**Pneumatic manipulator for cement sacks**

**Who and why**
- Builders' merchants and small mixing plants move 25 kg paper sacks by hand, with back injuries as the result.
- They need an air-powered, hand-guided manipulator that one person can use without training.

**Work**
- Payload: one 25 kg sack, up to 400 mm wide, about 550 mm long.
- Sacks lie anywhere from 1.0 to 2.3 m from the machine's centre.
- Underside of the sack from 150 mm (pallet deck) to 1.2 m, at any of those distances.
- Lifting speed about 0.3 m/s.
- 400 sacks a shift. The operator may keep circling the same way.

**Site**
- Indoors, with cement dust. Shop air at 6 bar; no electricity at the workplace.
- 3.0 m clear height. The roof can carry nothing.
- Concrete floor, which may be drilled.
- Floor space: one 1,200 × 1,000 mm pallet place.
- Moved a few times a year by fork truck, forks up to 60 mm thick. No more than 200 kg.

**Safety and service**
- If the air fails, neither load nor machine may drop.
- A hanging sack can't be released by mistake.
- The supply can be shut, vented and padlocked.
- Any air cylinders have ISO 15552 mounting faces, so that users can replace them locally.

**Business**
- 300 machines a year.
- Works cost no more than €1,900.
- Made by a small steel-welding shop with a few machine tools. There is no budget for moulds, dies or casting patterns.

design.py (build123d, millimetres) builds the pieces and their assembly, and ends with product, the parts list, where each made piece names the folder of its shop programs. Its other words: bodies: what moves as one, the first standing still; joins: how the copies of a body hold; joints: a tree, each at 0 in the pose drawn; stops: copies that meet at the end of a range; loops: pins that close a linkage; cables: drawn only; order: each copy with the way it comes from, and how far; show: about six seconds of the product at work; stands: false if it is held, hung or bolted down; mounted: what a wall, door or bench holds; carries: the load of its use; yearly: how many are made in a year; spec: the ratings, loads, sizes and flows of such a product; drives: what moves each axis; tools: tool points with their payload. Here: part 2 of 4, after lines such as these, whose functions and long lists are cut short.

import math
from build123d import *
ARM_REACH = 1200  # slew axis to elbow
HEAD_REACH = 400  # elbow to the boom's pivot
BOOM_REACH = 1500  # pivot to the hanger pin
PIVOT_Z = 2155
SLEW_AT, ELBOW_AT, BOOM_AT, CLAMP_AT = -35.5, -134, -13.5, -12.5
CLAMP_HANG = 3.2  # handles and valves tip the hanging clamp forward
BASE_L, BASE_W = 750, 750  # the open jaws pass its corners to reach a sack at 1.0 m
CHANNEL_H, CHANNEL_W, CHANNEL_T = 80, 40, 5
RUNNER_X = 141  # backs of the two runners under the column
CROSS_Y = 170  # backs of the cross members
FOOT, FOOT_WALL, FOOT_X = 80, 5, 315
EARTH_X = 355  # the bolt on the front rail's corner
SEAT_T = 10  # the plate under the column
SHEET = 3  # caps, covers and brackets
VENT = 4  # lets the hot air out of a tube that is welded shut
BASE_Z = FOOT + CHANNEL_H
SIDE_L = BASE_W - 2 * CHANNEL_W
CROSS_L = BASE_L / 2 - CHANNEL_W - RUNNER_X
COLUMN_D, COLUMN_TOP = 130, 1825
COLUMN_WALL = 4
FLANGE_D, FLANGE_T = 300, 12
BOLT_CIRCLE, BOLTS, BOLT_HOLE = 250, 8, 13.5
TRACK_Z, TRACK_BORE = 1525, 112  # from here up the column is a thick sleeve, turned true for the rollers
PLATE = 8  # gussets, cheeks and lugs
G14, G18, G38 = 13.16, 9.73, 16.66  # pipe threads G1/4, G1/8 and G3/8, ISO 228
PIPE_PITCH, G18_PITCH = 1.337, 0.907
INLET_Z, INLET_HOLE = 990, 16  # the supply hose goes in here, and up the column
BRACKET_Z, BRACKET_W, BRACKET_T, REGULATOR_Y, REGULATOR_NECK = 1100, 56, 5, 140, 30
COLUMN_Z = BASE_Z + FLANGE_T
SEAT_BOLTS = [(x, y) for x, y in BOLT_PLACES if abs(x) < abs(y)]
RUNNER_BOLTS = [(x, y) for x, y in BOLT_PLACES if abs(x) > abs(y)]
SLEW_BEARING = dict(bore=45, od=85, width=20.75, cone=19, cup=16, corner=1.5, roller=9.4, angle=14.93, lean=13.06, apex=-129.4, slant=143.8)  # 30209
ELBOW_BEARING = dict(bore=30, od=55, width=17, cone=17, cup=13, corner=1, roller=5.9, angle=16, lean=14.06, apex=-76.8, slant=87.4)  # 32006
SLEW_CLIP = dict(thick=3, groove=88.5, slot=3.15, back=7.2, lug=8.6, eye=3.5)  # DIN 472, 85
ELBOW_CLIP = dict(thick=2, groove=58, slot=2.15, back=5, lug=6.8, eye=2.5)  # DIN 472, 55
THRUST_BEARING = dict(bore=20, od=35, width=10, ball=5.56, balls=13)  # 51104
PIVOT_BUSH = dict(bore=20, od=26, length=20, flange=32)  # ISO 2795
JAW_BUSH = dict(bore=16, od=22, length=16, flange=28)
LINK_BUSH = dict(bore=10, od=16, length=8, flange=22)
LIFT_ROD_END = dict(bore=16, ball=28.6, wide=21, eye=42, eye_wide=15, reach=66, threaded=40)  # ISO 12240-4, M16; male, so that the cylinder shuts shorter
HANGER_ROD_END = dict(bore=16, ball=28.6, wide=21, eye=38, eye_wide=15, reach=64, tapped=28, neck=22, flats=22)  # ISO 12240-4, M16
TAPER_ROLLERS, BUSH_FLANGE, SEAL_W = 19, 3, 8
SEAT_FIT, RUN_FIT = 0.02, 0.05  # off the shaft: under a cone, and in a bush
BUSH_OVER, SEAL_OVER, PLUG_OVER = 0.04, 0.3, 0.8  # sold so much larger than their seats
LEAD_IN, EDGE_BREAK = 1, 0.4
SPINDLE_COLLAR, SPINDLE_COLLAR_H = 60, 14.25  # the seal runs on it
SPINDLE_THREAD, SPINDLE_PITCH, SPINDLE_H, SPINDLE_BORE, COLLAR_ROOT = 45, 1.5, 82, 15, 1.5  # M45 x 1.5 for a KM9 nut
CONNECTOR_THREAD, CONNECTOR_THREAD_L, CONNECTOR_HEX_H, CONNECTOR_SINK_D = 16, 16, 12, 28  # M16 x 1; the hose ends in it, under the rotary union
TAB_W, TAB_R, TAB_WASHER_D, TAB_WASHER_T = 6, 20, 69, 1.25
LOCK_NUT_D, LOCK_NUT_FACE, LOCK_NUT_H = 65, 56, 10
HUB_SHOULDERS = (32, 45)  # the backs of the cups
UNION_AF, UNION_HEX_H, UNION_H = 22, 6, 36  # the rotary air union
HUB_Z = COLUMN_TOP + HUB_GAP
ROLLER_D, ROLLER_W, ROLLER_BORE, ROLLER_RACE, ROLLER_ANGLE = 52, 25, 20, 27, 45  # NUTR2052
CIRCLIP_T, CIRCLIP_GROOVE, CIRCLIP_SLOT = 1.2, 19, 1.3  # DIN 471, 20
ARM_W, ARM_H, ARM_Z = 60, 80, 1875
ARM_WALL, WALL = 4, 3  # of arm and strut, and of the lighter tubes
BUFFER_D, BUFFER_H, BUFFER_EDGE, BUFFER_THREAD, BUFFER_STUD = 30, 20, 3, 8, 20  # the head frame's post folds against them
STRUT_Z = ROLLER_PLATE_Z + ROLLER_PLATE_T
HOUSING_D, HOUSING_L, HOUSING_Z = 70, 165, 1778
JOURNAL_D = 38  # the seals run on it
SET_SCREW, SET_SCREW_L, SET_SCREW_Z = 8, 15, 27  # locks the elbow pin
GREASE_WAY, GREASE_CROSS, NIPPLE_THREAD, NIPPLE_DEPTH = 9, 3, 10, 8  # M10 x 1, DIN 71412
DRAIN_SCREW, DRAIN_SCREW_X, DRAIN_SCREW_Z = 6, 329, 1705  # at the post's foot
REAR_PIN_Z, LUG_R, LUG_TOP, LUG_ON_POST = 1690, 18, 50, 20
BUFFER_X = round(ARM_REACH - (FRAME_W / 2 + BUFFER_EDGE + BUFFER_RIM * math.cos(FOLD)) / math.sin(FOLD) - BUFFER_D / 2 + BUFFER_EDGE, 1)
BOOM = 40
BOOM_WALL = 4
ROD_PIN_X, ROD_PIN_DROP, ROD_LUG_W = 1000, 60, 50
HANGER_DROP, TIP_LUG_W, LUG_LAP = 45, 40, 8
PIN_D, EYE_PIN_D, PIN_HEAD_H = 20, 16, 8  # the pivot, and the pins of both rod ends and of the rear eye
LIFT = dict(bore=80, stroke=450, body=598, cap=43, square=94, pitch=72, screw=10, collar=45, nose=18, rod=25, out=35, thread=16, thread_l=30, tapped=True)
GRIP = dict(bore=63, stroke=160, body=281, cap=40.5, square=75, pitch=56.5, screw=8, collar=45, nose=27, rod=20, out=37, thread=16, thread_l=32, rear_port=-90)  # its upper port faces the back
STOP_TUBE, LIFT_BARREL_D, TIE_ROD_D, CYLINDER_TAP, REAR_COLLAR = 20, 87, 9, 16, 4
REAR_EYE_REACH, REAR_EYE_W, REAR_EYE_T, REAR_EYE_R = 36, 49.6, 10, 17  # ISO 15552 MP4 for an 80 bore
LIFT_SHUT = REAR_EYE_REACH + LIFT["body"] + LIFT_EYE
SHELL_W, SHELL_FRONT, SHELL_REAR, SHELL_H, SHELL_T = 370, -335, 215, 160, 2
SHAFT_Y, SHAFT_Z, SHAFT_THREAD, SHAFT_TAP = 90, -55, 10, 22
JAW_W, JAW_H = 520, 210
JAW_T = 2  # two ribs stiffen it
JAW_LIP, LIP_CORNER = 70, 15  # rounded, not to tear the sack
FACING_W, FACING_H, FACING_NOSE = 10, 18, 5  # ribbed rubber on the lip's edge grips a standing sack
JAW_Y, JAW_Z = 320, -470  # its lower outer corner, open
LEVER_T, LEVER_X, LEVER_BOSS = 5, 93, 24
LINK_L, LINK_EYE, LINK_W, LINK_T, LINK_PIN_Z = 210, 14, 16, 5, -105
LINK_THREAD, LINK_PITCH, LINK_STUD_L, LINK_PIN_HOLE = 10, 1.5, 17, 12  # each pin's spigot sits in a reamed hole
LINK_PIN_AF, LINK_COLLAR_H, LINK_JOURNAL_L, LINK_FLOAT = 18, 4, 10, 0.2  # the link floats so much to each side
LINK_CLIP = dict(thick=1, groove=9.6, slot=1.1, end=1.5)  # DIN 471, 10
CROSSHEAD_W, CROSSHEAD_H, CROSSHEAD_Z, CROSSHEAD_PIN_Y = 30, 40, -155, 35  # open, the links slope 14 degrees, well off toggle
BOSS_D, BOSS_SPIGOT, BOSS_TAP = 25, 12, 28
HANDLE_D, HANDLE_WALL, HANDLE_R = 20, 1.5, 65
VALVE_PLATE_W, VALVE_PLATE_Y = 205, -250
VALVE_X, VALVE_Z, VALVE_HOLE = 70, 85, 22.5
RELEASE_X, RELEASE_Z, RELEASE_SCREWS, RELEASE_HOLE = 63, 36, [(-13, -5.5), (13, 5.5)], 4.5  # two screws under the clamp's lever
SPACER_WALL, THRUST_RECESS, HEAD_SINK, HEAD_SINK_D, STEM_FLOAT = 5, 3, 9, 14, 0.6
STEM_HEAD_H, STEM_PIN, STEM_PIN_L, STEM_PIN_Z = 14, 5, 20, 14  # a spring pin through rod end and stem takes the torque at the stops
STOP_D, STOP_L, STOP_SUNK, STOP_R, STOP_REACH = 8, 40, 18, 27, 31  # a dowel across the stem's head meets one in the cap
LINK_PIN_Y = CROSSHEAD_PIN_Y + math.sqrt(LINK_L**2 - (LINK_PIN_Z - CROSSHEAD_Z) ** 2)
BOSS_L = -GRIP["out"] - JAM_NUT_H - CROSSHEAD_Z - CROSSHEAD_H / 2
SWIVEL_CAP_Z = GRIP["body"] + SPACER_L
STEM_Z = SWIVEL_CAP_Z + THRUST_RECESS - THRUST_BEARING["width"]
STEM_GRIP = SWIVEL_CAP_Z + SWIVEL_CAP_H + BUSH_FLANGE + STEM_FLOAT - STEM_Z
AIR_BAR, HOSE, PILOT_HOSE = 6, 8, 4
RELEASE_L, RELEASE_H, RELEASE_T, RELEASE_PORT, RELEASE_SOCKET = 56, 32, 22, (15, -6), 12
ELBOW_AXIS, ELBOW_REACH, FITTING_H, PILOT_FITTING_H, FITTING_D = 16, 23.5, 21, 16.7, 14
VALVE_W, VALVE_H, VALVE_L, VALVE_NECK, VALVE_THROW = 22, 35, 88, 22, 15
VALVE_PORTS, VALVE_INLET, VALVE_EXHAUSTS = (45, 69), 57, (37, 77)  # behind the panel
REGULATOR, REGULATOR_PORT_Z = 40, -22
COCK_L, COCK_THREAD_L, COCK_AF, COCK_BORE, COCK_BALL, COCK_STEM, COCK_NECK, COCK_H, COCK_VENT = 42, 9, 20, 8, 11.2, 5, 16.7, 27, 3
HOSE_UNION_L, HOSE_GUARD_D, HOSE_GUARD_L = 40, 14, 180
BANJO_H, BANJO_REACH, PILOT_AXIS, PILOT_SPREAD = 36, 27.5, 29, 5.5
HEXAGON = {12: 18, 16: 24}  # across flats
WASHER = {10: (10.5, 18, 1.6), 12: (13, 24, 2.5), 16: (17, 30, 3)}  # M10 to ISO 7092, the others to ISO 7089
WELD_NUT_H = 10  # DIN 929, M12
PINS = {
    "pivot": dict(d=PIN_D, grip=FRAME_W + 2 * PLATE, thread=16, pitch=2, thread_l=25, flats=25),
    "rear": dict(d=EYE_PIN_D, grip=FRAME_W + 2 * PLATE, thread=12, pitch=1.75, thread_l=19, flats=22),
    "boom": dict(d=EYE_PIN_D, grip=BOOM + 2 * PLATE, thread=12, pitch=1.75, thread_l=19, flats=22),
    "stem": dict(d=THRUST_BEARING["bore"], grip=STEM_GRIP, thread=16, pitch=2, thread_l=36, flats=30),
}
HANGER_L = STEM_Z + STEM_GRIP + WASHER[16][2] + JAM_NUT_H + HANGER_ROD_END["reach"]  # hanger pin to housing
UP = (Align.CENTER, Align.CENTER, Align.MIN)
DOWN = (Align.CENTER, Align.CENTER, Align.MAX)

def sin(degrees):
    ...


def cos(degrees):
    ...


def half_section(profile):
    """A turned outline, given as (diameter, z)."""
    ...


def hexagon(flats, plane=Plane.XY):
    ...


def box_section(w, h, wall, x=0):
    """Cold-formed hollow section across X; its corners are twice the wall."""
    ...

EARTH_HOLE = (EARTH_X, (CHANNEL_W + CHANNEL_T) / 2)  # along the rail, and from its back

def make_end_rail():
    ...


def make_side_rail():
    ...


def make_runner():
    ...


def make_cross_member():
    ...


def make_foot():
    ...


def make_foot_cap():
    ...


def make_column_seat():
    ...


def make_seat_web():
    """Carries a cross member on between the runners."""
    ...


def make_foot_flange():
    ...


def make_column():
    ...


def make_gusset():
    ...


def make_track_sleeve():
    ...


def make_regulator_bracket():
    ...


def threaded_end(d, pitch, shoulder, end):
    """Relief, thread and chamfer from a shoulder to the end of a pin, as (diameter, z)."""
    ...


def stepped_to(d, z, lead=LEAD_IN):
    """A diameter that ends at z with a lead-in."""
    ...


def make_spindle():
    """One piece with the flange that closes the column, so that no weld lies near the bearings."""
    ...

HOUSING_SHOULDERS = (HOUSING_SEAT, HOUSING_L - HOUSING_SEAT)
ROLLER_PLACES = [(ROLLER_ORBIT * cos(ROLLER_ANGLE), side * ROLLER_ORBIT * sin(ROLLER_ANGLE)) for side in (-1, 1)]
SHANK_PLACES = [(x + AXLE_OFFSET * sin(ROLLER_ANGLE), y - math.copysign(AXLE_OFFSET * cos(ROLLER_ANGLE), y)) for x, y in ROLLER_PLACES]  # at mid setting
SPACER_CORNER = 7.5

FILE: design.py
def make_link():
    with BuildPart() as link:
        with BuildSketch() as outline:
            Rectangle(LINK_L, LINK_W, align=(Align.MIN, Align.CENTER))
            with Locations((0, 0), (LINK_L, 0)):
                Circle(LINK_EYE)
            fillet(outline.vertices().filter_by(lambda v: abs(abs(v.Y) - LINK_W / 2) < 0.01), 10)
            with Locations((0, 0), (LINK_L, 0)):
                Circle(LINK_BUSH["od"] / 2, mode=Mode.SUBTRACT)
        extrude(amount=LINK_T)
    return link.part


LINK_GROOVE_Z = LINK_COLLAR_H + LINK_JOURNAL_L
LINK_PIN_H = LINK_GROOVE_Z + LINK_CLIP["slot"] + LINK_CLIP["end"]
LINK_JOURNAL = [(LINK_BUSH["bore"] - RUN_FIT, LINK_COLLAR_H), *stepped_to(LINK_BUSH["bore"] - RUN_FIT, LINK_PIN_H, EDGE_BREAK)]
LINK_SPIGOT_L = LEVER_T - 0.5  # ends inside the plate, so that the nut clamps
LINK_STUD = [(LINK_PIN_HOLE - RUN_FIT, 0), *stepped_to(LINK_PIN_HOLE - RUN_FIT, LINK_SPIGOT_L, EDGE_BREAK), *threaded_end(LINK_THREAD, LINK_PITCH, LINK_SPIGOT_L, LINK_STUD_L)]  # downward


def make_link_pin():
    """Its collar seats on z = 0."""
    with BuildPart() as pin:
        extrude(hexagon(LINK_PIN_AF), amount=LINK_COLLAR_H)
        revolve(half_section([(0, LINK_COLLAR_H), *LINK_JOURNAL, (0, LINK_PIN_H)]), Axis.Z)
        revolve(half_section([(d, -z) for d, z in [(0, 0), *LINK_STUD, (0, LINK_STUD_L)]]), Axis.Z)
        with BuildSketch(Plane.XY.offset(LINK_GROOVE_Z)):
            Circle(LINK_BUSH["bore"] / 2)
            Circle(LINK_CLIP["groove"] / 2, mode=Mode.SUBTRACT)
        extrude(amount=LINK_CLIP["slot"], mode=Mode.SUBTRACT)
    return pin.part


def make_crosshead_tube():
    with BuildPart() as tube:
        extrude(box_section(CROSSHEAD_W, CROSSHEAD_H, WALL, -LEVER_X), amount=2 * LEVER_X)
        Cylinder(BOSS_SPIGOT / 2, CROSSHEAD_H, align=UP, mode=Mode.SUBTRACT)
        Cylinder(VENT / 2, CROSSHEAD_H, align=DOWN, mode=Mode.SUBTRACT)
    return tube.part


def make_crosshead_end():
    with BuildPart() as end:
        with BuildSketch():
            RectangleRounded(2 * (CROSSHEAD_PIN_Y + LINK_EYE), CROSSHEAD_H + 8, LINK_EYE)
            with GridLocations(2 * CROSSHEAD_PIN_Y, 1, 2, 1):
                Circle(LINK_PIN_HOLE / 2, mode=Mode.SUBTRACT)
        extrude(amount=LEVER_T)
    return end.part


BOSS_PROFILE = [(BOSS_SPIGOT - 0.2, -WALL), (BOSS_SPIGOT - 0.2, 0), (BOSS_D, 0), (BOSS_D, BOSS_L)]


def make_crosshead_boss():
    with BuildPart() as boss:
        revolve(half_section([(0, -WALL), *BOSS_PROFILE, (0, BOSS_L)]), Axis.Z)
        with Locations((0, 0, BOSS_L)):
            Hole(GRIP["thread"] / 2, BOSS_TAP)
    return boss.part


# ================================================================ bought: bearings and seals
def taper_cup(bore, od, width, cone, cup, corner, roller, angle, lean, apex, slant):
    slope = math.tan(math.radians(angle))
    with BuildPart() as race:
        Cylinder(od / 2, cup, align=UP)
        fillet(race.edges().filter_by(GeomType.CIRCLE).sort_by(Axis.Z)[0], corner)
        Cone(0.04 - apex * slope, 0.04 + (cup - apex) * slope, cup, align=UP, mode=Mode.SUBTRACT)
    return race.part


def taper_cone(bore, od, width, cone, cup, corner, roller, angle, lean, apex, slant):
    """Inner ring, rollers and cage."""
    taper, slope, long = math.tan(math.radians(angle - lean)), math.tan(math.radians(2 * lean - angle)), 0.68 * cone
    low, high = width - 0.87 * cone, width - 0.19 * cone
    small, large = 2 * (low - apex) * slope + 0.1, 2 * (high - apex) * slope + 0.1
    cage, flare = (bore + od) / 4 + 0.2 * roller, 0.41 * cone * math.tan(math.radians(lean))
    with BuildPart() as race:
        with Locations((0, 0, (low + high) / 2)):
            Cone(cage - flare, cage + flare, 0.82 * cone)
            Cone(cage - flare - 0.12 * roller, cage + flare - 0.12 * roller, 0.82 * cone, mode=Mode.SUBTRACT)
        with Locations(*[Rot(0, 0, 360 * k / TAPER_ROLLERS) * Pos(0, 0, apex) * Rot(0, lean, 0) * Pos(0, 0, slant) for k in range(TAPER_ROLLERS)]):
            Cone((slant - long / 2) * taper, (slant + long / 2) * taper, long)
        ribs = (small + 0.24 * roller, large + 0.7 * roller)
        revolve(half_section([(bore, width - cone), (ribs[0], width - cone), (ribs[0], low), (small, low), (large, high), (ribs[1], high), (ribs[1], width), (bore + 2 * corner, width), (bore, width - corner)]), Axis.Z)
    return race.part


def make_slew_cup():
    return taper_cup(**SLEW_BEARING)


def make_slew_cone():
    return taper_cone(**SLEW_BEARING)


def make_elbow_cup():
    return taper_cup(**ELBOW_BEARING)


def make_elbow_cone():
    return taper_cone(**ELBOW_BEARING)


def lip_seal(shaft, od):
    """Its air side lies on z = 0."""
    od += SEAL_OVER
    with BuildPart() as seal:
        revolve(half_section([(shaft + 3.5, 0), (od - 1, 0), (od, 0.8), (od, SEAL_W - 0.8), (od - 1, SEAL_W), (od - 4, SEAL_W), (od - 4, 2.2), (shaft + 6, 2.2), (shaft + 6, 7.5), (shaft + 3.5, 7.5), (shaft, 5.8), (shaft + 3.3, 2.2), (shaft, 0.8), (shaft, 0.3)]), Axis.Z)
    return seal.part


def make_slew_seal():
    return lip_seal(SPINDLE_COLLAR, SLEW_BEARING["od"])


def make_elbow_seal():
    return lip_seal(JOURNAL_D, ELBOW_BEARING["od"])


def make_tab_washer():
    with BuildPart() as washer:
        with BuildSketch():
            Circle(LOCK_NUT_FACE / 2)
            with PolarLocations(TAB_WASHER_D / 2 - 4, 13):
                Rectangle(8, 5)
            Circle(SPINDLE_THREAD / 2, mode=Mode.SUBTRACT)
            with Locations((SPINDLE_THREAD / 2, 0)):
                Rectangle(SPINDLE_THREAD - 2 * TAB_R, TAB_W)
        extrude(amount=TAB_WASHER_T)
    return washer.part


def make_bearing_nut():
    with BuildPart() as nut:
        revolve(half_section([(SPINDLE_THREAD, 0), (LOCK_NUT_FACE, 0), (LOCK_NUT_D, 2.6), (LOCK_NUT_D, LOCK_NUT_H), (SPINDLE_THREAD, LOCK_NUT_H)]), Axis.Z)
        with PolarLocations(LOCK_NUT_D / 2, 4):
            Box(5, 6, LOCK_NUT_H, align=UP, mode=Mode.SUBTRACT)
    return nut.part


def make_roller_race():
    """Inner ring with its two side plates."""
    with BuildPart() as race:
        revolve(half_section([(ROLLER_BORE + 1, 0), (ROLLER_RACE + 10, 0), (ROLLER_RACE + 10, 3), (ROLLER_RACE, 3), (ROLLER_RACE, ROLLER_W - 3), (ROLLER_RACE + 10, ROLLER_W - 3), (ROLLER_RACE + 10, ROLLER_W), (ROLLER_BORE, ROLLER_W), (ROLLER_BORE, 0.5)]), Axis.Z)
    return race.part


def make_roller():
    with BuildPart() as roller:
        with Locations((0, 0, ROLLER_W / 2)):
            Cylinder(ROLLER_D / 2, ROLLER_W - 1)
        fillet(roller.edges().filter_by(GeomType.CIRCLE), 1)
        Hole(ROLLER_RACE / 2 + 0.02)
        with Locations((0, 0, 0), (0, 0, ROLLER_W)):
            Cylinder(ROLLER_RACE / 2 + 5.2, 6.1, mode=Mode.SUBTRACT)
    return roller.part


def make_circlip():
    with BuildPart() as clip:
        with BuildSketch():
            with Locations((0, 0.5)):
                Circle(CIRCLIP_GROOVE / 2 + 2.1)
            with Locations((0, -11)):
                RectangleRounded(11.6, 5, 1)
            Circle(CIRCLIP_GROOVE / 2, mode=Mode.SUBTRACT)
            Rectangle(3.6, 15, align=(Align.CENTER, Align.MAX), mode=Mode.SUBTRACT)
            with Locations((-3.8, -11.2), (3.8, -11.2)):
                Circle(1, mode=Mode.SUBTRACT)
        extrude(amount=CIRCLIP_T)
    return clip.part


def make_link_circlip():
    inner = LINK_CLIP["groove"] / 2
    with BuildPart() as clip:
        with BuildSketch():
            with Locations((0, 0.35)):
                Circle(inner + 1.45)
            with Locations((0, -inner - 0.6)):
                RectangleRounded(8.4, 4.2, 0.6)
            Circle(inner, mode=Mode.SUBTRACT)
            Rectangle(2.4, 2 * inner, align=(Align.CENTER, Align.MAX), mode=Mode.SUBTRACT)
            with Locations((-2.7, -6), (2.7, -6)):
                Circle(0.75, mode=Mode.SUBTRACT)
        extrude(amount=LINK_CLIP["thick"])
    return clip.part


def bore_circlip(bore, thick, groove, back, lug, eye, **_):
    """As it sits in its groove."""
    eyes = [(side * 1.1 * lug, lug / 2 + 1 - bore / 2) for side in (-1, 1)]
    with BuildPart() as clip:
        with BuildSketch():
            Circle(groove / 2)
            with Locations((0, -back / 5)):
                Circle(groove / 2 - 0.8 * back, mode=Mode.SUBTRACT)
            with Locations(*eyes):
                Circle(lug / 2)
                Circle(eye / 2, mode=Mode.SUBTRACT)
            Rectangle(1.2 * lug + 1, groove, align=(Align.CENTER, Align.MAX), mode=Mode.SUBTRACT)
        extrude(amount=thick)
    return clip.part


def make_slew_circlip():
    return bore_circlip(SLEW_BEARING["od"], **SLEW_CLIP)


def make_elbow_circlip():
    return bore_circlip(ELBOW_BEARING["od"], **ELBOW_CLIP)


def flanged_bush(bore, od, length, flange):
    """Its flange seats on z = 0."""
    with BuildPart() as bush:
        Cylinder((od + BUSH_OVER) / 2, length - BUSH_FLANGE, align=DOWN)
        Cylinder(flange / 2, BUSH_FLANGE, align=UP)
        Hole(bore / 2)
        rims = bush.edges().filter_by(GeomType.CIRCLE).group_by(Axis.Z)
        chamfer(rims[0] + rims[-1], EDGE_BREAK)
    return bush.part


def make_pivot_bush():
    return flanged_bush(**PIVOT_BUSH)


def make_jaw_bush():
    return flanged_bush(**JAW_BUSH)


def make_link_bush():
    return flanged_bush(**LINK_BUSH)


BALL_TRACK = (THRUST_BEARING["bore"] + THRUST_BEARING["od"]) / 4


def thrust_washer(bore, outside):
    ball, width = THRUST_BEARING["ball"], THRUST_BEARING["width"]
    with BuildPart() as washer:
        Cylinder(outside / 2, (width - 0.55 * ball) / 2, align=UP)
        Hole(bore / 2)
        fillet(washer.edges().filter_by(GeomType.CIRCLE).group_by(Axis.Z)[0], 0.3)
        with Locations((0, 0, width / 2 + 0.02 * ball - 0.02)):
            Torus(BALL_TRACK, 0.52 * ball, mode=Mode.SUBTRACT)
    return washer.part


def make_thrust_housing_washer():
    return thrust_washer(THRUST_BEARING["bore"] + 1, THRUST_BEARING["od"])


def make_thrust_shaft_washer():
    return thrust_washer(THRUST_BEARING["bore"], THRUST_BEARING["od"])


def make_thrust_balls():
    ball = THRUST_BEARING["ball"]
    with BuildPart() as cage:
        Cylinder(BALL_TRACK + 0.58 * ball, 0.35 * ball)
        Hole(BALL_TRACK - 0.58 * ball)
        with PolarLocations(BALL_TRACK, THRUST_BEARING["balls"]):
            Sphere(ball / 2)
    return cage.part


def rod_end_eye(eye, eye_wide, **_):
    """The ball's centre is the origin, its bore runs along y; the shank will point down."""
    with BuildPart() as body:
        Cylinder(eye / 2, eye_wide, rotation=(90, 0, 0))
        fillet(body.edges().filter_by(GeomType.CIRCLE), 2)
    return body.part


def male_rod_end(bore, ball, eye, eye_wide, reach, threaded, **_):
    with BuildPart() as body:
        add(rod_end_eye(eye, eye_wide))
        revolve(half_section([(0, -reach), (bore - 2.4, -reach), (bore, 1.2 - reach), (bore, threaded - reach), (eye_wide - 1, 3 - eye / 2), (0, 3 - eye / 2)]), Axis.Z)
        Sphere(ball / 2 + 0.03, mode=Mode.SUBTRACT)
    return body.part


def female_rod_end(bore, ball, eye, eye_wide, reach, tapped, neck, flats, **_):
    with BuildPart() as body:
        add(rod_end_eye(eye, eye_wide))
        revolve(half_section([(0, -reach), (neck - 0.4, -reach), (neck - 0.4, -eye / 2 - 6), (eye_wide - 1, 3 - eye / 2), (0, 3 - eye / 2)]), Axis.Z)
        extrude(hexagon(flats, Plane.XY.offset(-reach)), amount=bore / 2)
        with Locations((0, 0, -reach)):
            Cylinder(bore / 2, tapped, align=UP, mode=Mode.SUBTRACT)
        Sphere(ball / 2 + 0.03, mode=Mode.SUBTRACT)
    return body.part


def rod_end_ball(bore, ball, wide, **_):
    with BuildPart() as part:
        Sphere(ball / 2)
        Box(ball, wide, ball, mode=Mode.INTERSECT)
        Cylinder(bore / 2, wide, rotation=(90, 0, 0), mode=Mode.SUBTRACT)
    return part.part


def make_lift_rod_end():
    return male_rod_end(**LIFT_ROD_END)


def make_lift_ball():
    return rod_end_ball(**LIFT_ROD_END)


def make_hanger_rod_end():
    """It is drilled for the spring pin together with the stem, once the jam nut is tight."""
    with BuildPart() as body:
        add(female_rod_end(**HANGER_ROD_END))
        with Locations(Location((0, 0, STEM_PIN_Z - HANGER_ROD_END["reach"]), (90, 0, 0))):
            Hole(STEM_PIN / 2)
    return body.part


def make_hanger_ball():
    return rod_end_ball(**HANGER_ROD_END)


# ================================================================ bought: cylinders; the front face on z = 0, the ports toward +y
def end_caps(bore, body, cap, square, pitch, screw, collar, nose, rod, rear_port=0, **_):
    with BuildPart() as caps:
        with BuildSketch(Plane.XY.offset(-cap), Plane.XY.offset(-body)):
            RectangleRounded(square, square, square / 10)
        extrude(amount=cap)
        Cylinder(collar / 2, nose, align=UP)
        with Locations((0, 0, -body)):
            Cylinder(collar / 2, REAR_COLLAR, align=DOWN)
        Cylinder(rod / 2 + 0.05, 2 * cap, mode=Mode.SUBTRACT)
        with Locations((0, 0, 0), (0, 0, -body)):
            with GridLocations(pitch, pitch, 2, 2):
                Cylinder(screw / 2, 2 * CYLINDER_TAP, mode=Mode.SUBTRACT)
        for z, way, turn in ((-cap / 2, DOWN, Rot(0, 0, 0)), (cap / 2 - body, UP, Rot(0, 0, rear_port))):
            with Locations(turn * Location((0, square / 2, z), (-90, 0, 0))):
                Cylinder(G38 / 2, 10, align=DOWN, mode=Mode.SUBTRACT)
                Cylinder(3, (square - bore) / 2 + 14, align=DOWN, mode=Mode.SUBTRACT)
                with Locations((0.24 * square, 0, 0)):  # cushion screw
                    Cylinder(3, 3, mode=Mode.SUBTRACT)
                    Cylinder(2.2, 1.5, align=DOWN)
            with Locations(turn * Pos(0, bore / 2 - 11, z)):  # from the port to the bore
                Cylinder(2.5, cap / 2, align=way, mode=Mode.SUBTRACT)
    return caps.part


def piston_rod(bore, stroke, body, cap, rod, out, thread, thread_l, tapped=False, stop_tube=0, **_):
    """Drawn fully in."""
    piston = body - 2 * cap - stroke - stop_tube
    with BuildPart() as part:
        with Locations((0, 0, cap - body)):
            Cylinder(bore / 2 - 0.05, piston, align=UP)
            Cylinder(rod / 2 + 4, piston + stop_tube, align=UP)
            Cylinder(rod / 2, body - cap + out, align=UP)
        with Locations((0, 0, out)):
            with GridLocations(2 * rod - 3, 1, 2, 1):  # spanner flats
                Box(rod, rod, 7, align=DOWN, mode=Mode.SUBTRACT)
            if tapped:
                Hole(thread / 2, thread_l)
            else:
                Cylinder(thread / 2, thread_l, align=UP)
                chamfer(part.edges().group_by(Axis.Z)[-1], 1)
    return part.part


def make_lift_caps():
    """Both end caps with the four tie rods."""
    with BuildPart() as caps:
        add(end_caps(**LIFT))
        with BuildSketch(Plane.XY.offset(-LIFT["cap"])):
            with GridLocations(LIFT["pitch"], LIFT["pitch"], 2, 2):
                Circle(TIE_ROD_D / 2)
        extrude(amount=2 * LIFT["cap"] - LIFT["body"])
    return caps.part


def make_lift_barrel():
    with BuildPart() as barrel:
        with BuildSketch(Plane.XY.offset(-LIFT["cap"])):
            Circle(LIFT_BARREL_D / 2)
            Circle(LIFT["bore"] / 2, mode=Mode.SUBTRACT)
        extrude(amount=2 * LIFT["cap"] - LIFT["body"])
    return barrel.part


def make_lift_rod():
    return piston_rod(**LIFT, stop_tube=STOP_TUBE)


def make_rear_eye():
    """Its plate bears on z = 0."""
    with BuildPart() as eye:
        with BuildSketch():
            RectangleRounded(LIFT["square"], LIFT["square"], LIFT["square"] / 10)
            with GridLocations(LIFT["pitch"], LIFT["pitch"], 2, 2):
                Circle(5.5, mode=Mode.SUBTRACT)
        extrude(amount=-REAR_EYE_T)
        with BuildSketch(Plane.XZ):
            with Locations((0, -REAR_EYE_REACH)):
                Circle(REAR_EYE_R)
                Rectangle(2 * REAR_EYE_R, REAR_EYE_REACH, align=(Align.CENTER, Align.MIN))
                Circle(EYE_PIN_D / 2, mode=Mode.SUBTRACT)
        extrude(amount=REAR_EYE_W / 2, both=True)
        Cylinder(LIFT["collar"] / 2 + 0.05, REAR_COLLAR + 0.5, align=DOWN, mode=Mode.SUBTRACT)
    return eye.part


def make_clamp_cylinder():
    with BuildPart() as cylinder:
        add(end_caps(**GRIP))
        with BuildSketch(Plane.XY.offset(-GRIP["cap"])):
            RectangleRounded(GRIP["square"] - 2, GRIP["square"] - 2, 9)
            Circle(GRIP["bore"] / 2, mode=Mode.SUBTRACT)
        extrude(amount=2 * GRIP["cap"] - GRIP["body"])
    return cylinder.part


def make_clamp_rod():
    return piston_rod(**GRIP)


# ================================================================ bought: air fittings; each seats on z = 0 with its thread down
def stud(thread, flats, length=7):
    with BuildPart() as part:
        extrude(hexagon(flats), amount=6)
        Cylinder(thread / 2, length, align=DOWN)
        chamfer(part.edges().group_by(Axis.Z)[0], 0.7)
    return part.part


def push_in(tube, length):
    """A socket for a hose along z, with its release collar."""
    return [(0, 0), (tube + 6, 0), (tube + 6, length - 2.5), (tube + 2, length - 2.5), (tube + 2, length - 1.4), (tube + 4, length - 1.4), (tube + 4, length), (0, length)]


def straight_fitting(tube, height, collar, insert, orifice):
    with BuildPart() as fitting:
        extrude(hexagon(16), amount=5.5)
        Cylinder(G14 / 2, 7, align=DOWN)
        chamfer(fitting.edges().group_by(Axis.Z)[0], 0.8)
        Cylinder(tube / 2 + 2.9, height - collar, align=UP)
        chamfer(fitting.edges().group_by(Axis.Z)[-1], 0.6)
        Cylinder(tube / 2 + 0.95, height, align=UP)
        with Locations((0, 0, height)):
            Cylinder(tube / 2 + 2, collar - 1.1, align=DOWN)
            CounterBoreHole(orifice / 2, tube / 2 + 0.1, insert)
    return fitting.part


def make_hose_fitting():
    return straight_fitting(HOSE, FITTING_H, 2.5, 18.5, 6)


def make_pilot_fitting():
    return straight_fitting(PILOT_HOSE, PILOT_FITTING_H, 2.2, 15, 3)


def elbow_fitting(thread, flats, ways=(90,)):
    """The hose comes from +x."""
    with BuildPart() as fitting:
        add(stud(thread, flats))
        Cylinder(FITTING_D / 2 + 0.5, ELBOW_AXIS + FITTING_D / 2 + 1, align=UP)
        fillet(fitting.edges().group_by(Axis.Z)[-1], 3)
        for way in ways:
            port = Location((0, 0, ELBOW_AXIS), (0, way, 0))
            revolve(port * half_section(push_in(HOSE, ELBOW_REACH)), Axis((0, 0, ELBOW_AXIS), (1, 0, 0)))
        for way in ways:
            with Locations(Location((0, 0, ELBOW_AXIS), (0, way, 0)) * Pos(0, 0, ELBOW_REACH)):
                CounterBoreHole(2.8, HOSE / 2 + 0.1, 15, ELBOW_REACH)
        with Locations((0, 0, ELBOW_AXIS + 3)):
            Cylinder(3, 30, align=DOWN, mode=Mode.SUBTRACT)
    return fitting.part


def make_hose_elbow():
    return elbow_fitting(G14, 16)


def make_branch_tee():
    return elbow_fitting(G14, 16, (90, -90))


def banjo(pilots, bore_top):
    """In a cylinder's port: the hose and the thin lines above it all come from +x."""
    with BuildPart() as body:
        add(stud(G38, 22))
        Cylinder(10, BANJO_H, align=UP)
        fillet(body.edges().group_by(Axis.Z)[-1], 2)
        for tube, y, z, reach in [(HOSE, 0, ELBOW_AXIS, BANJO_REACH)] + [(PILOT_HOSE, y, PILOT_AXIS, ELBOW_REACH) for y in pilots]:
            port = Location((0, y, z), (0, 90, 0))
            revolve(port * half_section(push_in(tube, reach)), Axis((0, y, z), (1, 0, 0)))
            with Locations(port * Pos(0, 0, reach)):
                CounterBoreHole(0.35 * tube, tube / 2 + 0.1, 15, reach)
        with Locations((0, 0, bore_top)):
            Cylinder(3, BANJO_H + 7, align=DOWN, mode=Mode.SUBTRACT)
    return body.part


def make_holding_valve():
    """Pilot-operated check valve, with a second thin line that tells the cylinder's pressure."""
    return banjo((-PILOT_SPREAD, PILOT_SPREAD), ELBOW_AXIS + 3)


def make_grip_holding_valve():
    return banjo((0,), ELBOW_AXIS + 3)


def make_port_elbow():
    return banjo((0,), PILOT_AXIS + 2)


def make_release_valve():
    """It lies on z = 0, behind the panel; inlet and outlet at the back, the sensing line at -x, the setting screw at +x."""
    across, up = RELEASE_PORT
    ports = [(HOSE, Location((side * across, up, -RELEASE_T), (180, 0, 0))) for side in (-1, 1)] + [(PILOT_HOSE, Location((-RELEASE_L / 2, 0, -RELEASE_T / 2), (0, -90, 0)))]
    with BuildPart() as valve:
        with BuildSketch():
            RectangleRounded(RELEASE_L, RELEASE_H, 2)
        extrude(amount=-RELEASE_T)
        with Locations(*RELEASE_SCREWS):
            Hole(4 / 2, 8)
        for tube, port in ports:
            revolve(port * half_section(push_in(tube, RELEASE_SOCKET)), Axis.Z.located(port))
            with Locations(port * Pos(0, 0, RELEASE_SOCKET)):
                CounterBoreHole(0.35 * tube, tube / 2 + 0.1, 15, RELEASE_SOCKET + 8)
        with Locations(Location((0, up, 6 - RELEASE_T), (0, 90, 0))):
            Cylinder(2.5, 2 * across, mode=Mode.SUBTRACT)
        end = Plane(origin=(RELEASE_L / 2, 0, -RELEASE_T / 2), z_dir=(1, 0, 0))
        extrude(hexagon(13, end), amount=4)
        with Locations(end):
            Cylinder(4, 10, align=UP)
        extrude(hexagon(4, end.offset(10)), amount=-3, mode=Mode.SUBTRACT)
    return valve.part


def make_hose_connector():
    """Bulkhead connector: the hose comes from below, and the rotary union screws into its hexagon."""
    with BuildPart() as connector:
        extrude(hexagon(17), amount=CONNECTOR_HEX_H)
        Cylinder(CONNECTOR_THREAD / 2, CONNECTOR_THREAD_L, align=DOWN)
        chamfer(connector.edges().group_by(Axis.Z)[0], 0.6)
        Cylinder(HOSE / 2 + 2, CONNECTOR_THREAD_L + 2.5, align=DOWN)
        with Locations((0, 0, CONNECTOR_HEX_H)):
            CounterBoreHole(3, G14 / 2, 10)
        with Locations(Location((0, 0, -CONNECTOR_THREAD_L - 2.5), (180, 0, 0))):
            Hole(HOSE / 2 + 0.1, 18.5)
    return connector.part


def silencer(thread, flats, height):
    with BuildPart() as part:
        add(stud(thread, flats, 6))
        Cone(flats / 2 - 0.5, flats / 2 - 2, height, align=UP)
        Cylinder(thread / 4, 12, mode=Mode.SUBTRACT)
    return part.part


def make_breather():
    return silencer(G38, 20, 16)


def make_throttle_silencer():
    return silencer(G18, 12, 24)


def make_hose_union():
    with BuildPart() as union:
        revolve(half_section(push_in(HOSE, HOSE_UNION_L / 2)), Axis.Z)
        mirror(about=Plane.XY)
        Hole(HOSE / 2)
    return union.part


def make_flow_control():
    with BuildPart() as valve:
        add(make_hose_union())
        revolve(Rot(0, 90, 0) * half_section([(0, 5), (13, 5), (13, 13), (6, 13), (6, 17), (11, 17), (11, 22), (0, 22)]), Axis.X)
    return valve.part


def make_union_stem():
    with BuildPart() as stem:
        add(stud(G14, 17))
        Cylinder(6, UNION_HEX_H + 12, align=UP)
        Hole(3)
    return stem.part


def make_union_body():
    with BuildPart() as body:
        extrude(hexagon(UNION_AF), amount=16)
        revolve(half_section(push_in(HOSE, UNION_H)), Axis.Z)
        Cylinder(6.03, 11.6, align=UP, mode=Mode.SUBTRACT)
        with Locations((0, 0, UNION_H)):
            CounterBoreHole(3, HOSE / 2 + 0.1, 15)
    return body.part


def make_regulator():
    """Filter-regulator: it hangs from z = 0 by its neck; ports along y, gauge toward +x."""
    with BuildPart() as unit:
        with BuildSketch():
            RectangleRounded(REGULATOR, REGULATOR, 4)
        extrude(amount=2 * REGULATOR_PORT_Z)
        revolve(half_section([(0, 0), (REGULATOR_NECK, 0), (REGULATOR_NECK, 12), (22, 12), (22, 16), (27, 16), (26, 44), (0, 44)]), Axis.Z)
        revolve(half_section([(0, -44), (37, -44), (35, -100), (24, -112), (10, -112), (10, -126), (0, -126)]), Axis.Z)
        for turn in (90, -90):
            with Locations(Location((0, 0, REGULATOR_PORT_Z), (turn, 0, 0)) * Pos(0, 0, REGULATOR / 2)):
                CounterBoreHole(4, G14 / 2, 10, REGULATOR / 2)
        with Locations(Location((REGULATOR / 2, 0, REGULATOR_PORT_Z), (0, 90, 0))):
            CounterBoreHole(1.5, G18 / 2, 11, REGULATOR / 2)
    return unit.part


GAUGE_D, GAUGE_DEPTH, GAUGE_NECK, GAUGE_REST, GAUGE_SCALE = 39, 26, 8, 135, 27
GAUGE_FRONT = GAUGE_NECK + GAUGE_DEPTH


def make_gauge_stem():
    with BuildPart() as stem:
        Box(14, 14, GAUGE_NECK, align=UP)
        Cylinder(G18 / 2, 8, align=DOWN)
        chamfer(stem.edges().group_by(Axis.Z)[0], G18_PITCH / 2)
        Cylinder(2, 10, align=DOWN)
        Cylinder(1, 12, align=DOWN, mode=Mode.SUBTRACT)
    return stem.part


def make_gauge_case():
    with BuildPart() as case:
        with Locations((0, 0, GAUGE_NECK)):
            Cylinder(GAUGE_D / 2 - 1, GAUGE_DEPTH, align=UP)
        fillet(case.edges().group_by(Axis.Z)[0], 2)
        with Locations((0, 0, GAUGE_FRONT)):
            Cylinder(GAUGE_D / 2, 6, align=DOWN)  # the ring that holds the window
            fillet(case.edges().group_by(Axis.Z)[-1], 0.9)
            Cylinder(GAUGE_D / 2 - 2.5, 5, align=DOWN, mode=Mode.SUBTRACT)
    return case.part


def make_gauge_dial():
    with BuildPart() as dial:
        with BuildSketch(Plane.XY.offset(GAUGE_FRONT - 5)):
            Circle(GAUGE_D / 2 - 2.6)
            with PolarLocations(GAUGE_D * 0.385, 51, -45, 270, endpoint=True):
                Rectangle(GAUGE_D * 0.03, GAUGE_D * 0.005, mode=Mode.SUBTRACT)
            with PolarLocations(GAUGE_D * 0.37, 11, -45, 270, endpoint=True):
                Rectangle(GAUGE_D * 0.06, GAUGE_D * 0.012, mode=Mode.SUBTRACT)
        extrude(amount=0.5)
    return dial.part


def make_gauge_pointer():
    with BuildPart() as pointer:
        with BuildSketch(Plane.XY.offset(GAUGE_FRONT - 4.3)):
            Circle(GAUGE_D * 0.05)
            with Locations(Rot(0, 0, GAUGE_REST)):
                Polygon(*[(GAUGE_D * x, GAUGE_D * y) for x, y in ((-0.025, -0.13), (0.025, -0.13), (0.004, 0.36), (-0.004, 0.36))], align=None)
        extrude(amount=0.5)
    return pointer.part


def panel_nut(thread, flats):
    with BuildPart() as nut:
        extrude(hexagon(flats), amount=5)
        Hole(thread / 2)
    return nut.part


def make_regulator_nut():
    return panel_nut(REGULATOR_NECK, 36)


def make_valve_nut():
    return panel_nut(VALVE_NECK, 27)


def padlock_eye(z, angle):
    with BuildSketch(Plane.XY.offset(z)) as eye:
        with Locations(Rot(0, 0, angle) * Pos(9, 0, 0)):
            SlotCenterToCenter(18, 9)
        with Locations(Rot(0, 0, angle) * Pos(18, 0, 0)):
            Circle(2.5, mode=Mode.SUBTRACT)
    return eye.sketch


def make_cock():
    """The pipe runs along x through the ball, the male end at -x; shut, it vents that end toward +y."""
    shoulder = COCK_THREAD_L - COCK_L / 2
    with BuildPart() as cock:
        with BuildSketch(Plane.YZ.offset(shoulder)):
            Circle(COCK_AF / 2 - 0.5)
        extrude(amount=COCK_L - COCK_THREAD_L - 1)
        extrude(hexagon(COCK_AF, Plane.YZ.offset(COCK_L / 2)), amount=-COCK_THREAD_L - 2)
        extrude(hexagon(COCK_AF, Plane.YZ.offset(shoulder)), amount=5)
        with BuildSketch(Plane.YZ.offset(shoulder)):
            Circle(G14 / 2)
        extrude(amount=-COCK_THREAD_L)
        chamfer(cock.edges().group_by(Axis.X)[0], 0.8)
        Cylinder(COCK_STEM / 2 + 2.5, COCK_NECK, align=UP)
        extrude(padlock_eye(COCK_NECK, -90), amount=-1.5)
        with Locations(Location((COCK_L / 2, 0, 0), (0, 90, 0))):
            CounterBoreHole(COCK_BORE / 2, G14 / 2, COCK_THREAD_L)
        Cylinder(COCK_VENT / 2, COCK_AF, rotation=(-90, 0, 0), align=UP, mode=Mode.SUBTRACT)
        Sphere(COCK_BALL / 2 + 0.15, mode=Mode.SUBTRACT)
        Cylinder(COCK_STEM / 2 + 0.1, COCK_H, align=UP, mode=Mode.SUBTRACT)
    return cock.part


def make_cock_handle():
    """Ball, stem and handle, drawn open."""
    with BuildPart() as part:
        Sphere(COCK_BALL / 2)
        Cylinder(COCK_STEM / 2, COCK_NECK + 1.3, align=UP)
        Cylinder(COCK_BORE / 2, COCK_L, rotation=(0, 90, 0), mode=Mode.SUBTRACT)
        Cylinder(COCK_VENT / 2, COCK_BALL, rotation=(90, 0, 0), align=UP, mode=Mode.SUBTRACT)
        extrude(padlock_eye(COCK_NECK + 0.3, 0), amount=1.5)
        with BuildSketch(Plane.XY.offset(COCK_H)):
            Circle(COCK_STEM / 2 + 2.5)
            SlotOverall(24, 5.5)
        extrude(amount=COCK_NECK + 0.3 - COCK_H)
        fillet(part.faces().sort_by(Axis.Z)[-1].edges(), 0.8)
        with Locations((0, 0, COCK_H)):  # its screw
            Cylinder(2.2, 2.4, mode=Mode.SUBTRACT)
            with Locations((0, 0, -0.7)):
                Cylinder(2, 1.2)
                Box(2.6, 0.6, 1.4, mode=Mode.SUBTRACT)
    return part.part


def make_coupling_plug():
    with BuildPart() as plug:
        add(stud(G14, 14))
        revolve(half_section([(0, 6), (12, 6), (12, 12), (9, 13), (9, 16), (12, 17), (12, 19), (10, 20), (10, 26), (0, 26)]), Axis.Z)
        Hole(3.6)
    return plug.part


VALVE_LEVER_Z = 12  # its ball, before the panel's back


def make_lever_valve():
    """The panel's back is z = 0 and the body lies behind it; outlets at +y, inlet and exhausts at -y."""
    swing = [(side * (3.02 / cos(VALVE_THROW) + rise * math.tan(math.radians(VALVE_THROW))), VALVE_LEVER_Z + rise) for side, rise in ((-1, 0), (1, 0), (1, 12), (-1, 12))]
    with BuildPart() as valve:
        with BuildSketch():
            RectangleRounded(VALVE_W + 8, VALVE_H, 3)
        extrude(amount=-24)
        Box(VALVE_W, VALVE_H, VALVE_L, align=DOWN)
        Cylinder(VALVE_NECK / 2, VALVE_LEVER_Z + 10, align=UP)
        with Locations((0, 0, VALVE_LEVER_Z)):
            Sphere(7.03, mode=Mode.SUBTRACT)
        with BuildSketch(Plane.YZ):
            Polygon(*swing, align=None)
        extrude(amount=3.05, both=True, mode=Mode.SUBTRACT)
        for side, depths, thread in ((1, VALVE_PORTS, G14), (-1, [VALVE_INLET], G14), (-1, VALVE_EXHAUSTS, G18)):
            with Locations(*[Location((0, side * VALVE_H / 2, -z), (-90 * side, 0, 0)) for z in depths]):
                CounterBoreHole(3, thread / 2, 9, VALVE_H / 2)
        with Locations((0, 0, -VALVE_INLET)):  # the spool's bore
            Cylinder(4, VALVE_EXHAUSTS[1] - VALVE_EXHAUSTS[0] + 8, mode=Mode.SUBTRACT)
    return valve.part


def make_valve_lever():
    with BuildPart() as lever:
        Sphere(7)
        revolve(half_section([(0, 0), (6, 0), (6, 24), (11, 24), (17, 52), (13, 57), (0, 57)]), Axis.Z)
    return lever.part

def make_grease_nipple():
    with BuildPart() as nipple:
        with BuildSketch():
            RegularPolygon(11 / 2, 6, major_radius=False, rotation=30)
        extrude(amount=3)
        revolve(half_section([(2.5, -5.5), (NIPPLE_THREAD - 1.2, -5.5), (NIPPLE_THREAD, -4.9), (NIPPLE_THREAD, 0), (6, 0), (6, 3), (4.9, 4.4), (4.9, 5.8), (6.5, 6.8), (6.5, 7.9), (3.2, 10.5), (0, 10.5), (0, 3), (2.5, 3)]), Axis.Z)
        Cylinder(1.25, 3, align=UP, mode=Mode.SUBTRACT)
    return nipple.part


def make_buffer():
    with BuildPart() as buffer:
        Cylinder(BUFFER_D / 2, BUFFER_H, align=UP)
        fillet(buffer.edges().group_by(Axis.Z)[-1], BUFFER_EDGE)
        Cylinder(BUFFER_THREAD / 2, BUFFER_STUD, align=DOWN)
    return buffer.part


def make_grommet():
    """Its rim seats on z = 0, and its barb snaps in behind the wall."""
    hole, bore = INLET_HOLE, INLET_HOLE - 4
    with BuildPart() as grommet:
        revolve(half_section([(bore, 2), (hole + 5, 2), (hole + 5, 0), (hole, 0), (hole, -COLUMN_WALL - 0.6), (hole + 1.6, -COLUMN_WALL - 0.6), (hole - 1, -COLUMN_WALL - 3), (bore, -COLUMN_WALL - 3)]), Axis.Z)
        fillet(grommet.edges().filter_by(GeomType.CIRCLE).group_by(Axis.Z)[-1], 0.8)
    return grommet.part


def make_lip_facing():
    """A rubber channel along x; the lip's edge lies on z = 0."""
    with BuildPart() as facing:
        with BuildSketch(Plane.YZ):
            with Locations((0, FACING_NOSE)):
                RectangleRounded(FACING_W, FACING_H, 1, align=(Align.CENTER, Align.MAX))
                with GridLocations(FACING_W / 3, 1, 2, 1):
                    Rectangle(1.4, 1.4, rotation=45, mode=Mode.SUBTRACT)
            Rectangle(JAW_T, FACING_H, align=(Align.CENTER, Align.MAX), mode=Mode.SUBTRACT)
        extrude(amount=JAW_W / 2 - LIP_CORNER, both=True)
    return facing.part


def make_tube_plug():
    bore, deep = HANDLE_D - 2 * HANDLE_WALL, 11
    with BuildPart() as plug:
        Cylinder(HANDLE_D / 2, 3, align=UP)
        fillet(plug.edges().group_by(Axis.Z)[-1], 1.2)
        Cylinder(bore / 2 - 1.2, deep, align=DOWN)
        with Locations(*[(0, 0, -deep * (k + 1) / 4.6) for k in range(4)]):  # ribs
            Cylinder((bore + PLUG_OVER) / 2, 0.9, align=UP)
        Cylinder(bore / 2 - 2.4, deep, align=DOWN, mode=Mode.SUBTRACT)
    return plug.part


def cable_tie(width, height, corner):
    """Drawn round a tube and the hoses that lie on its +y side."""
    with BuildPart() as tie:
        with BuildSketch():
            with Locations((0, HOSE / 2 + 0.1)):
                RectangleRounded(width + 2.6, height + HOSE + 2.8, corner + 1.3)
                RectangleRounded(width, height + HOSE + 0.2, corner, mode=Mode.SUBTRACT)
        extrude(amount=2.4, both=True)
        with Locations((0, height / 2 + HOSE + 3.5)):
            Box(8, 5.5, 7.9)
    return tie.part


def make_arm_tie():
    return cable_tie(ARM_W, ARM_H, 2 * ARM_WALL)


def make_boom_tie():
    return cable_tie(BOOM, BOOM, 2 * BOOM_WALL)


def make_clamp_tie():
    return cable_tie(GRIP["square"], GRIP["square"], SPACER_CORNER)


# ================================================================ bought: fasteners
def hex_bolt(d, length, head):
    with BuildPart() as bolt:
        add(hex_nut(d, head))
        Cylinder(d / 2, head, align=UP)
        Cylinder(d / 2, length, align=DOWN)
        chamfer(bolt.edges().group_by(Axis.Z)[0], 0.6)
    return bolt.part


def hex_nut(d, height, insert=0):
    flats = HEXAGON[d]
    with BuildPart() as nut:
        extrude(hexagon(flats), amount=height)
        revolve(half_section([(d, 0), (flats - 0.2, 0), (1.2 * flats, 0.08 * flats), (1.2 * flats, height - 0.08 * flats), (flats - 0.2, height), (d, height)]), Axis.Z, mode=Mode.INTERSECT)
        if insert:
            revolve(half_section([(d, height), (0.94 * flats, height), (0.8 * flats, height + insert), (d, height + insert)]), Axis.Z)
    return nut.part


def flanged_head(flats, height, flange, edge):
    """The teeth under the flange are left out"""
    with BuildPart() as head:
        extrude(hexagon(flats), amount=height)
        Cone(0.475 * flats + 1.732 * height, 0.475 * flats, height, align=UP, mode=Mode.INTERSECT)
        revolve(half_section([(0, 0), (flange, 0), (flange, edge), (flats - 0.2, edge + 0.22 * (flange - flats)), (0, edge + 0.22 * (flange - flats))]), Axis.Z)
    return head.part


def make_link_nut():
    with BuildPart() as nut:
        add(flanged_head(15, 10, 21.8, 1.5))
        Hole(LINK_THREAD / 2)
    return nut.part


def flange_bolt(d, length, head):
    with BuildPart() as bolt:
        add(flanged_head(*head))
        Cylinder(d / 2, length, align=DOWN)
        chamfer(bolt.edges().group_by(Axis.Z)[0], d / 10)
    return bolt.part


def make_shaft_bolt():
    return flange_bolt(SHAFT_THREAD, 20, (15, 9.2, 22.3, 1.5))


def make_drain_screw():
    return flange_bolt(DRAIN_SCREW, 10, (10, 6.6, 14.2, 1.1))


def make_set_screw():
    with BuildPart() as screw:
        revolve(half_section([(0, -SET_SCREW_L), (6, -SET_SCREW_L), (6, -12), (6.8, -12), (SET_SCREW, -11.4), (SET_SCREW, 0), (0, 0)]), Axis.Z)
        extrude(hexagon(4), amount=-4, mode=Mode.SUBTRACT)
    return screw.part


def make_stop_dowel():
    """The end that stands out lies on z = 0."""
    with BuildPart() as dowel:
        Cylinder(STOP_D / 2, STOP_L, align=UP)
        fillet(dowel.edges().group_by(Axis.Z)[0], 0.6)
        chamfer(dowel.edges().group_by(Axis.Z)[-1], 0.5)
    return dowel.part


def make_spring_pin():
    with BuildPart() as pin:
        with Locations((0, 0, -STEM_PIN_L / 2)):
            Cylinder(STEM_PIN / 2, STEM_PIN_L)
            chamfer(pin.edges().filter_by(GeomType.CIRCLE), 1, 0.5)
            Cylinder(STEM_PIN / 2 - 1, STEM_PIN_L, mode=Mode.SUBTRACT)
        with Locations((0, -STEM_PIN / 2, -STEM_PIN_L / 2)):
            Box(0.6, STEM_PIN, STEM_PIN_L, mode=Mode.SUBTRACT)
    return pin.part


def make_weld_nut():
    with BuildPart() as nut:
        extrude(hexagon(19), amount=WELD_NUT_H)
        Hole(12 / 2)
    return nut.part


def washer(d):
    bore, outside, thickness = WASHER[d]
    with BuildPart() as part:
        Cylinder(outside / 2, thickness, align=UP)
        Hole(bore / 2)
    return part.part


def cap_screw(d, length, head, key):
    with BuildPart() as screw:
        Cylinder(head / 2, d, align=UP)
        Cylinder(d / 2, length, align=DOWN)
        rims = screw.edges().filter_by(GeomType.CIRCLE).group_by(Axis.Z)
        chamfer(rims[0] + rims[-1], 0.6)
        extrude(hexagon(key, Plane.XY.offset(d)), amount=-0.55 * d, mode=Mode.SUBTRACT)
    return screw.part


def button_screw(d, length, key):
    head, height = 1.9 * d, 0.55 * d
    with BuildPart() as screw:
        revolve(half_section([(0, -length), (0.76 * d, -length), (d, 0.12 * d - length), (d, 0), (head, 0), (head, 0.15 * height), (0.9 * head, 0.4 * height), (0.4 * head, height), (0, height)]), Axis.Z)
        extrude(hexagon(key, Plane.XY.offset(height)), amount=-0.65 * height, mode=Mode.SUBTRACT)
    return screw.part


# ================================================================ where the links stand
def lift_length(angle):
    """Between the lift cylinder's pins: out and up."""
    return (ROD_PIN_X * cos(angle) + ROD_PIN_DROP * sin(angle), ROD_PIN_X * sin(angle) - ROD_PIN_DROP * cos(angle) + PIVOT_Z - REAR_PIN_Z)


def boom_angle(stroke):
    """Where the boom stands at that stroke of the lift cylinder."""
    rise, reach = PIVOT_Z - REAR_PIN_Z, math.hypot(ROD_PIN_X, ROD_PIN_DROP)
    return math.degrees(math.asin(((LIFT_SHUT + stroke) ** 2 - rise**2 - reach**2) / (2 * rise * reach)) + math.atan2(ROD_PIN_DROP, ROD_PIN_X))


def facing(point, z_way, x_way):
    return Location(Plane(origin=point, x_dir=x_way, z_dir=z_way))


X, Y, Z, NX, NY, NZ = (1, 0, 0), (0, 1, 0), (0, 0, 1), (-1, 0, 0), (0, -1, 0), (0, 0, -1)
SIDES, FLIP = (1, -1), Rot(180, 0, 0)
HALF_TURNS = (Rot(0, 0, 0), Rot(0, 0, 180))
FLOOR = Location()
ARM = Rot(0, 0, SLEW_AT)
ELBOW = ARM * Pos(ARM_REACH, 0, 0)
PADS = [ARM * facing((BUFFER_X, side * ARM_W / 2, ARM_Z), (0, side, 0), X) for side in (-1, 1)]
HEAD = ELBOW * Rot(0, 0, ELBOW_AT)
JIB = HEAD * Pos(HEAD_REACH, 0, PIVOT_Z) * Rot(0, -BOOM_AT, 0)
LIFT_OUT = math.hypot(*lift_length(BOOM_AT)) - LIFT_SHUT
REAR_PIN = HEAD * Pos(HEAD_REACH, 0, REAR_PIN_Z)
RAM = REAR_PIN * Rot(0, math.degrees(math.atan2(*lift_length(BOOM_AT))), 0) * Pos(0, 0, REAR_EYE_REACH + LIFT["body"])
ROD_PIN = JIB * Pos(ROD_PIN_X, 0, -ROD_PIN_DROP)
HANGER_PIN = JIB * Pos(BOOM_REACH, 0, -HANGER_DROP)
CLAMP = Pos(HANGER_PIN.position) * Rot(0, 0, CLAMP_AT) * Rot(CLAMP_HANG, 0, 0) * Pos(0, 0, -HANGER_L)
SWIVEL_AT = CLAMP_AT - SLEW_AT - ELBOW_AT  # the clamp, turned on its hanger
HANGER = CLAMP * Rot(0, 0, -SWIVEL_AT)
THRUST = CLAMP * Pos(0, 0, SWIVEL_CAP_Z + THRUST_RECESS) * FLIP
GRIPPER = CLAMP * facing((0, 0, 0), NZ, Y)  # the clamp's cylinder, its lower port to the right
JAWS = [CLAMP * turn for turn in HALF_TURNS]  # rear, front
ROLLERS = [ARM * facing((x, y, STRUT_Z), Z, (u - x, v - y, 0)) for (x, y), (u, v) in zip(ROLLER_PLACES, SHANK_PLACES)]
INLET = facing((0, COLUMN_D / 2, INLET_Z), Y, X)
CONNECTOR = Pos(0, 0, COLUMN_TOP + SPINDLE_H - CONNECTOR_HEX_H)
AIR_UNIT = Pos(0, REGULATOR_Y, BRACKET_Z)
AIR_OUT = AIR_UNIT * facing((0, -REGULATOR / 2, REGULATOR_PORT_Z), NY, NZ)
SHUT_OFF = AIR_UNIT * facing((0, REGULATOR / 2, REGULATOR_PORT_Z), NX, Y) * Pos(COCK_L / 2 - COCK_THREAD_L, 0, 0)
DIAL = AIR_UNIT * facing((REGULATOR / 2, 0, REGULATOR_PORT_Z), X, Y)
UNION = ARM * Pos(0, 0, COLUMN_TOP + SPINDLE_H + UNION_HEX_H + 0.5)
VALVES = [CLAMP * facing((side * VALVE_X, VALVE_PLATE_Y, VALVE_Z), NY, X) for side in (-1, 1)]  # lift, clamp
OUTLETS = [valve * facing((0, VALVE_H / 2, -z), Y, X) for valve in VALVES for z in VALVE_PORTS]
INLETS = [VALVES[0] * facing((0, -VALVE_H / 2, -VALVE_INLET), NY, X), VALVES[1] * facing((0, -VALVE_H / 2, -VALVE_INLET), NY, NX)]
RELEASE = CLAMP * facing((RELEASE_X, VALVE_PLATE_Y, RELEASE_Z), NY, X)
GRIP_PORTS = [GRIPPER * Rot(0, 0, turn) * facing((0, GRIP["square"] / 2, z), Y, way) for z, way, turn in ((-GRIP["cap"] / 2, NZ, 0), (GRIP["cap"] / 2 - GRIP["body"], Z, GRIP["rear_port"]))]  # opens, closes
LIFT_PORT = RAM * facing((0, LIFT["square"] / 2, LIFT["cap"] / 2 - LIFT["body"]), Y, (-cos(22), 0, -sin(22)))
PIN_PLACES = ((JIB, "pivot"), (REAR_PIN, "rear"), (ROD_PIN, "boom"), (HANGER_PIN, "boom"))
PIN_HEADS = [place * facing((0, PINS[kind]["grip"] / 2, 0), NY, X) for place, kind in PIN_PLACES]
PIN_ENDS = [place * facing((0, -PINS[kind]["grip"] / 2, 0), NY, X) for place, kind in PIN_PLACES]
STEM_END = HANGER * Pos(0, 0, STEM_Z + STEM_GRIP)
LINK_ENDS = ((CROSSHEAD_PIN_Y, CROSSHEAD_Z), (LINK_PIN_Y, LINK_PIN_Z))
LINK_WAY = (0, LINK_PIN_Y - CROSSHEAD_PIN_Y, LINK_PIN_Z - CROSSHEAD_Z)
LINK_PINS = [jaw * facing((side * (LEVER_X + LEVER_T), y, z), (side, 0, 0), LINK_WAY) for jaw in JAWS for side in SIDES for y, z in LINK_ENDS]
SHAFT_ENDS = [jaw * facing((side * SHELL_W / 2, SHAFT_Y, SHAFT_Z), (side, 0, 0), Y) for jaw in JAWS for side in SIDES]
BASE_BOLTS = [(x, y, COLUMN_Z, FLANGE_T + SEAT_T) for x, y in SEAT_BOLTS] + [(x, y, COLUMN_Z, FLANGE_T + CHANNEL_T) for x, y in RUNNER_BOLTS]
BASE_BOLTS.append((EARTH_X, -SIDE_L / 2 - EARTH_HOLE[1], BASE_Z, CHANNEL_T))  # for a lead that drains static
HOSE_UNIONS = [HEAD * facing((-78, 0, 1980), (-cos(30), 0, sin(30)), Y), JIB * facing((62, -6, 52), (cos(15), 0, -sin(15)), Y), CLAMP * facing((-82, -25, 398), (-sin(15), 0, -cos(15)), Y), CLAMP * facing((-24, -142, 152), (-2, -2, 2), (1, 0, 1))]  # the last is a flow control
HOSE_GUARD = JIB * facing((1200, 9, 55), (cos(3), 0, sin(3)), Y)


def square(pitch):
    return [Pos(x * pitch / 2, y * pitch / 2, 0) for x in SIDES for y in SIDES]


def plates(place, gap):
    """Two plates of a fork, each side of the link's middle plane."""
    return [place * facing((0, y, 0), NY, X) for y in (gap / 2 + PLATE, -gap / 2)]


def copies(piece, places):
    return [place * piece for place in places]


if __name__ == "__main__":
    rail_z, jaw_face = BASE_Z - CHANNEL_H / 2, Pos(0, JAW_Y, JAW_Z) * Rot(90, 0, 0)
    feet = [turn * facing((side * FOOT_X, SHEET - BASE_W / 2, FOOT / 2), Z, Y) for turn in HALF_TURNS for side in SIDES]
    slew_seats = [Pos(0, 0, HUB_Z + HUB_SHOULDERS[0]) * FLIP, Pos(0, 0, HUB_Z + HUB_SHOULDERS[1])]
    elbow_seats = [Pos(0, 0, HOUSING_Z + HOUSING_SHOULDERS[0]) * FLIP, Pos(0, 0, HOUSING_Z + HOUSING_SHOULDERS[1])]
    levers = [valve * Pos(0, 0, VALVE_LEVER_Z) * Rot(angle, 0, 0) for valve, angle in zip(VALVES, (0, -VALVE_THROW))]
    assembly = Compound(children=[
        *copies(make_end_rail(), [turn * facing((0, -SIDE_L / 2, rail_z), NY, X) for turn in HALF_TURNS]),  # End rail
        *copies(make_side_rail(), [turn * facing((BASE_L / 2 - CHANNEL_W, 0, rail_z), X, Y) for turn in HALF_TURNS]),  # Side rail
        *copies(make_runner(), [turn * facing((RUNNER_X, 0, rail_z), NX, NY) for turn in HALF_TURNS]),  # Runner
        *copies(make_cross_member(), [turn * facing((side * (RUNNER_X + CROSS_L / 2), -CROSS_Y, rail_z), NY, X) for turn in HALF_TURNS for side in SIDES]),  # Cross member
        *copies(make_foot(), feet),  # Foot
        *copies(make_foot_cap(), [foot * facing((0, 0, 0), NX, Y) for foot in feet]),  # Foot cap
        Pos(0, 0, BASE_Z - SEAT_T) * make_column_seat(),  # Column seat-1
        *copies(make_seat_web(), [turn * facing((0, -CROSS_Y, rail_z), NY, X) for turn in HALF_TURNS]),  # Seat web
        Pos(0, 0, BASE_Z) * make_foot_flange(),  # Foot flange-1
        Pos(0, 0, COLUMN_Z) * make_column(),  # Column-1
        *copies(make_gusset(), [Rot(0, 0, 45 + 90 * k) * facing((COLUMN_D / 2, PLATE / 2, COLUMN_Z), NY, X) for k in range(4)]),  # Gusset
        Pos(0, 0, TRACK_Z) * make_track_sleeve(),  # Track sleeve-1
        Pos(0, 0, COLUMN_TOP) * make_spindle(),  # Spindle-1
        INLET * make_grommet(),  # Grommet-1
        Pos(0, 0, BRACKET_Z) * make_regulator_bracket(),  # Regulator bracket-1
        *copies(hex_bolt(12, 40, 7.5), [Pos(x, y, z + WASHER[12][2]) for x, y, z, grip in BASE_BOLTS[:BOLTS]]),  # Base bolt
        Pos(BASE_BOLTS[BOLTS][:3]) * Pos(0, 0, WASHER[12][2]) * hex_bolt(12, 20, 7.5),  # Earth bolt-1
        *copies(washer(12), [Pos(x, y, z) for x, y, z, grip in BASE_BOLTS] + PIN_ENDS[1:]),  # Washer M12
        *copies(make_weld_nut(), [Pos(x, y, z - grip) * FLIP * Rot(0, 0, 30) for x, y, z, grip in BASE_BOLTS]),  # Weld nut
        *copies(hex_nut(12, 10.8, 3.6), [end * Pos(0, 0, WASHER[12][2]) for end in PIN_ENDS[1:]]),  # Locknut M12
        AIR_UNIT * make_regulator(),  # Regulator-1
        AIR_UNIT * Pos(0, 0, BRACKET_T) * make_regulator_nut(),  # Regulator nut-1
        DIAL * make_gauge_stem(),  # Gauge stem-1
        DIAL * make_gauge_case(),  # Gauge case-1
        DIAL * make_gauge_dial(),  # Gauge dial-1
        DIAL * Rot(0, 0, -GAUGE_SCALE * AIR_BAR) * make_gauge_pointer(),  # Gauge pointer-1
        SHUT_OFF * make_cock(),  # Cock-1
        SHUT_OFF * make_cock_handle(),  # Cock handle-1
        SHUT_OFF * facing((COCK_L / 2, 0, 0), X, Y) * make_coupling_plug(),  # Coupling plug-1
        *copies(make_hose_elbow(), [AIR_OUT, INLETS[1]]),  # Hose elbow
        *copies(make_slew_cone(), slew_seats),  # Slew cone
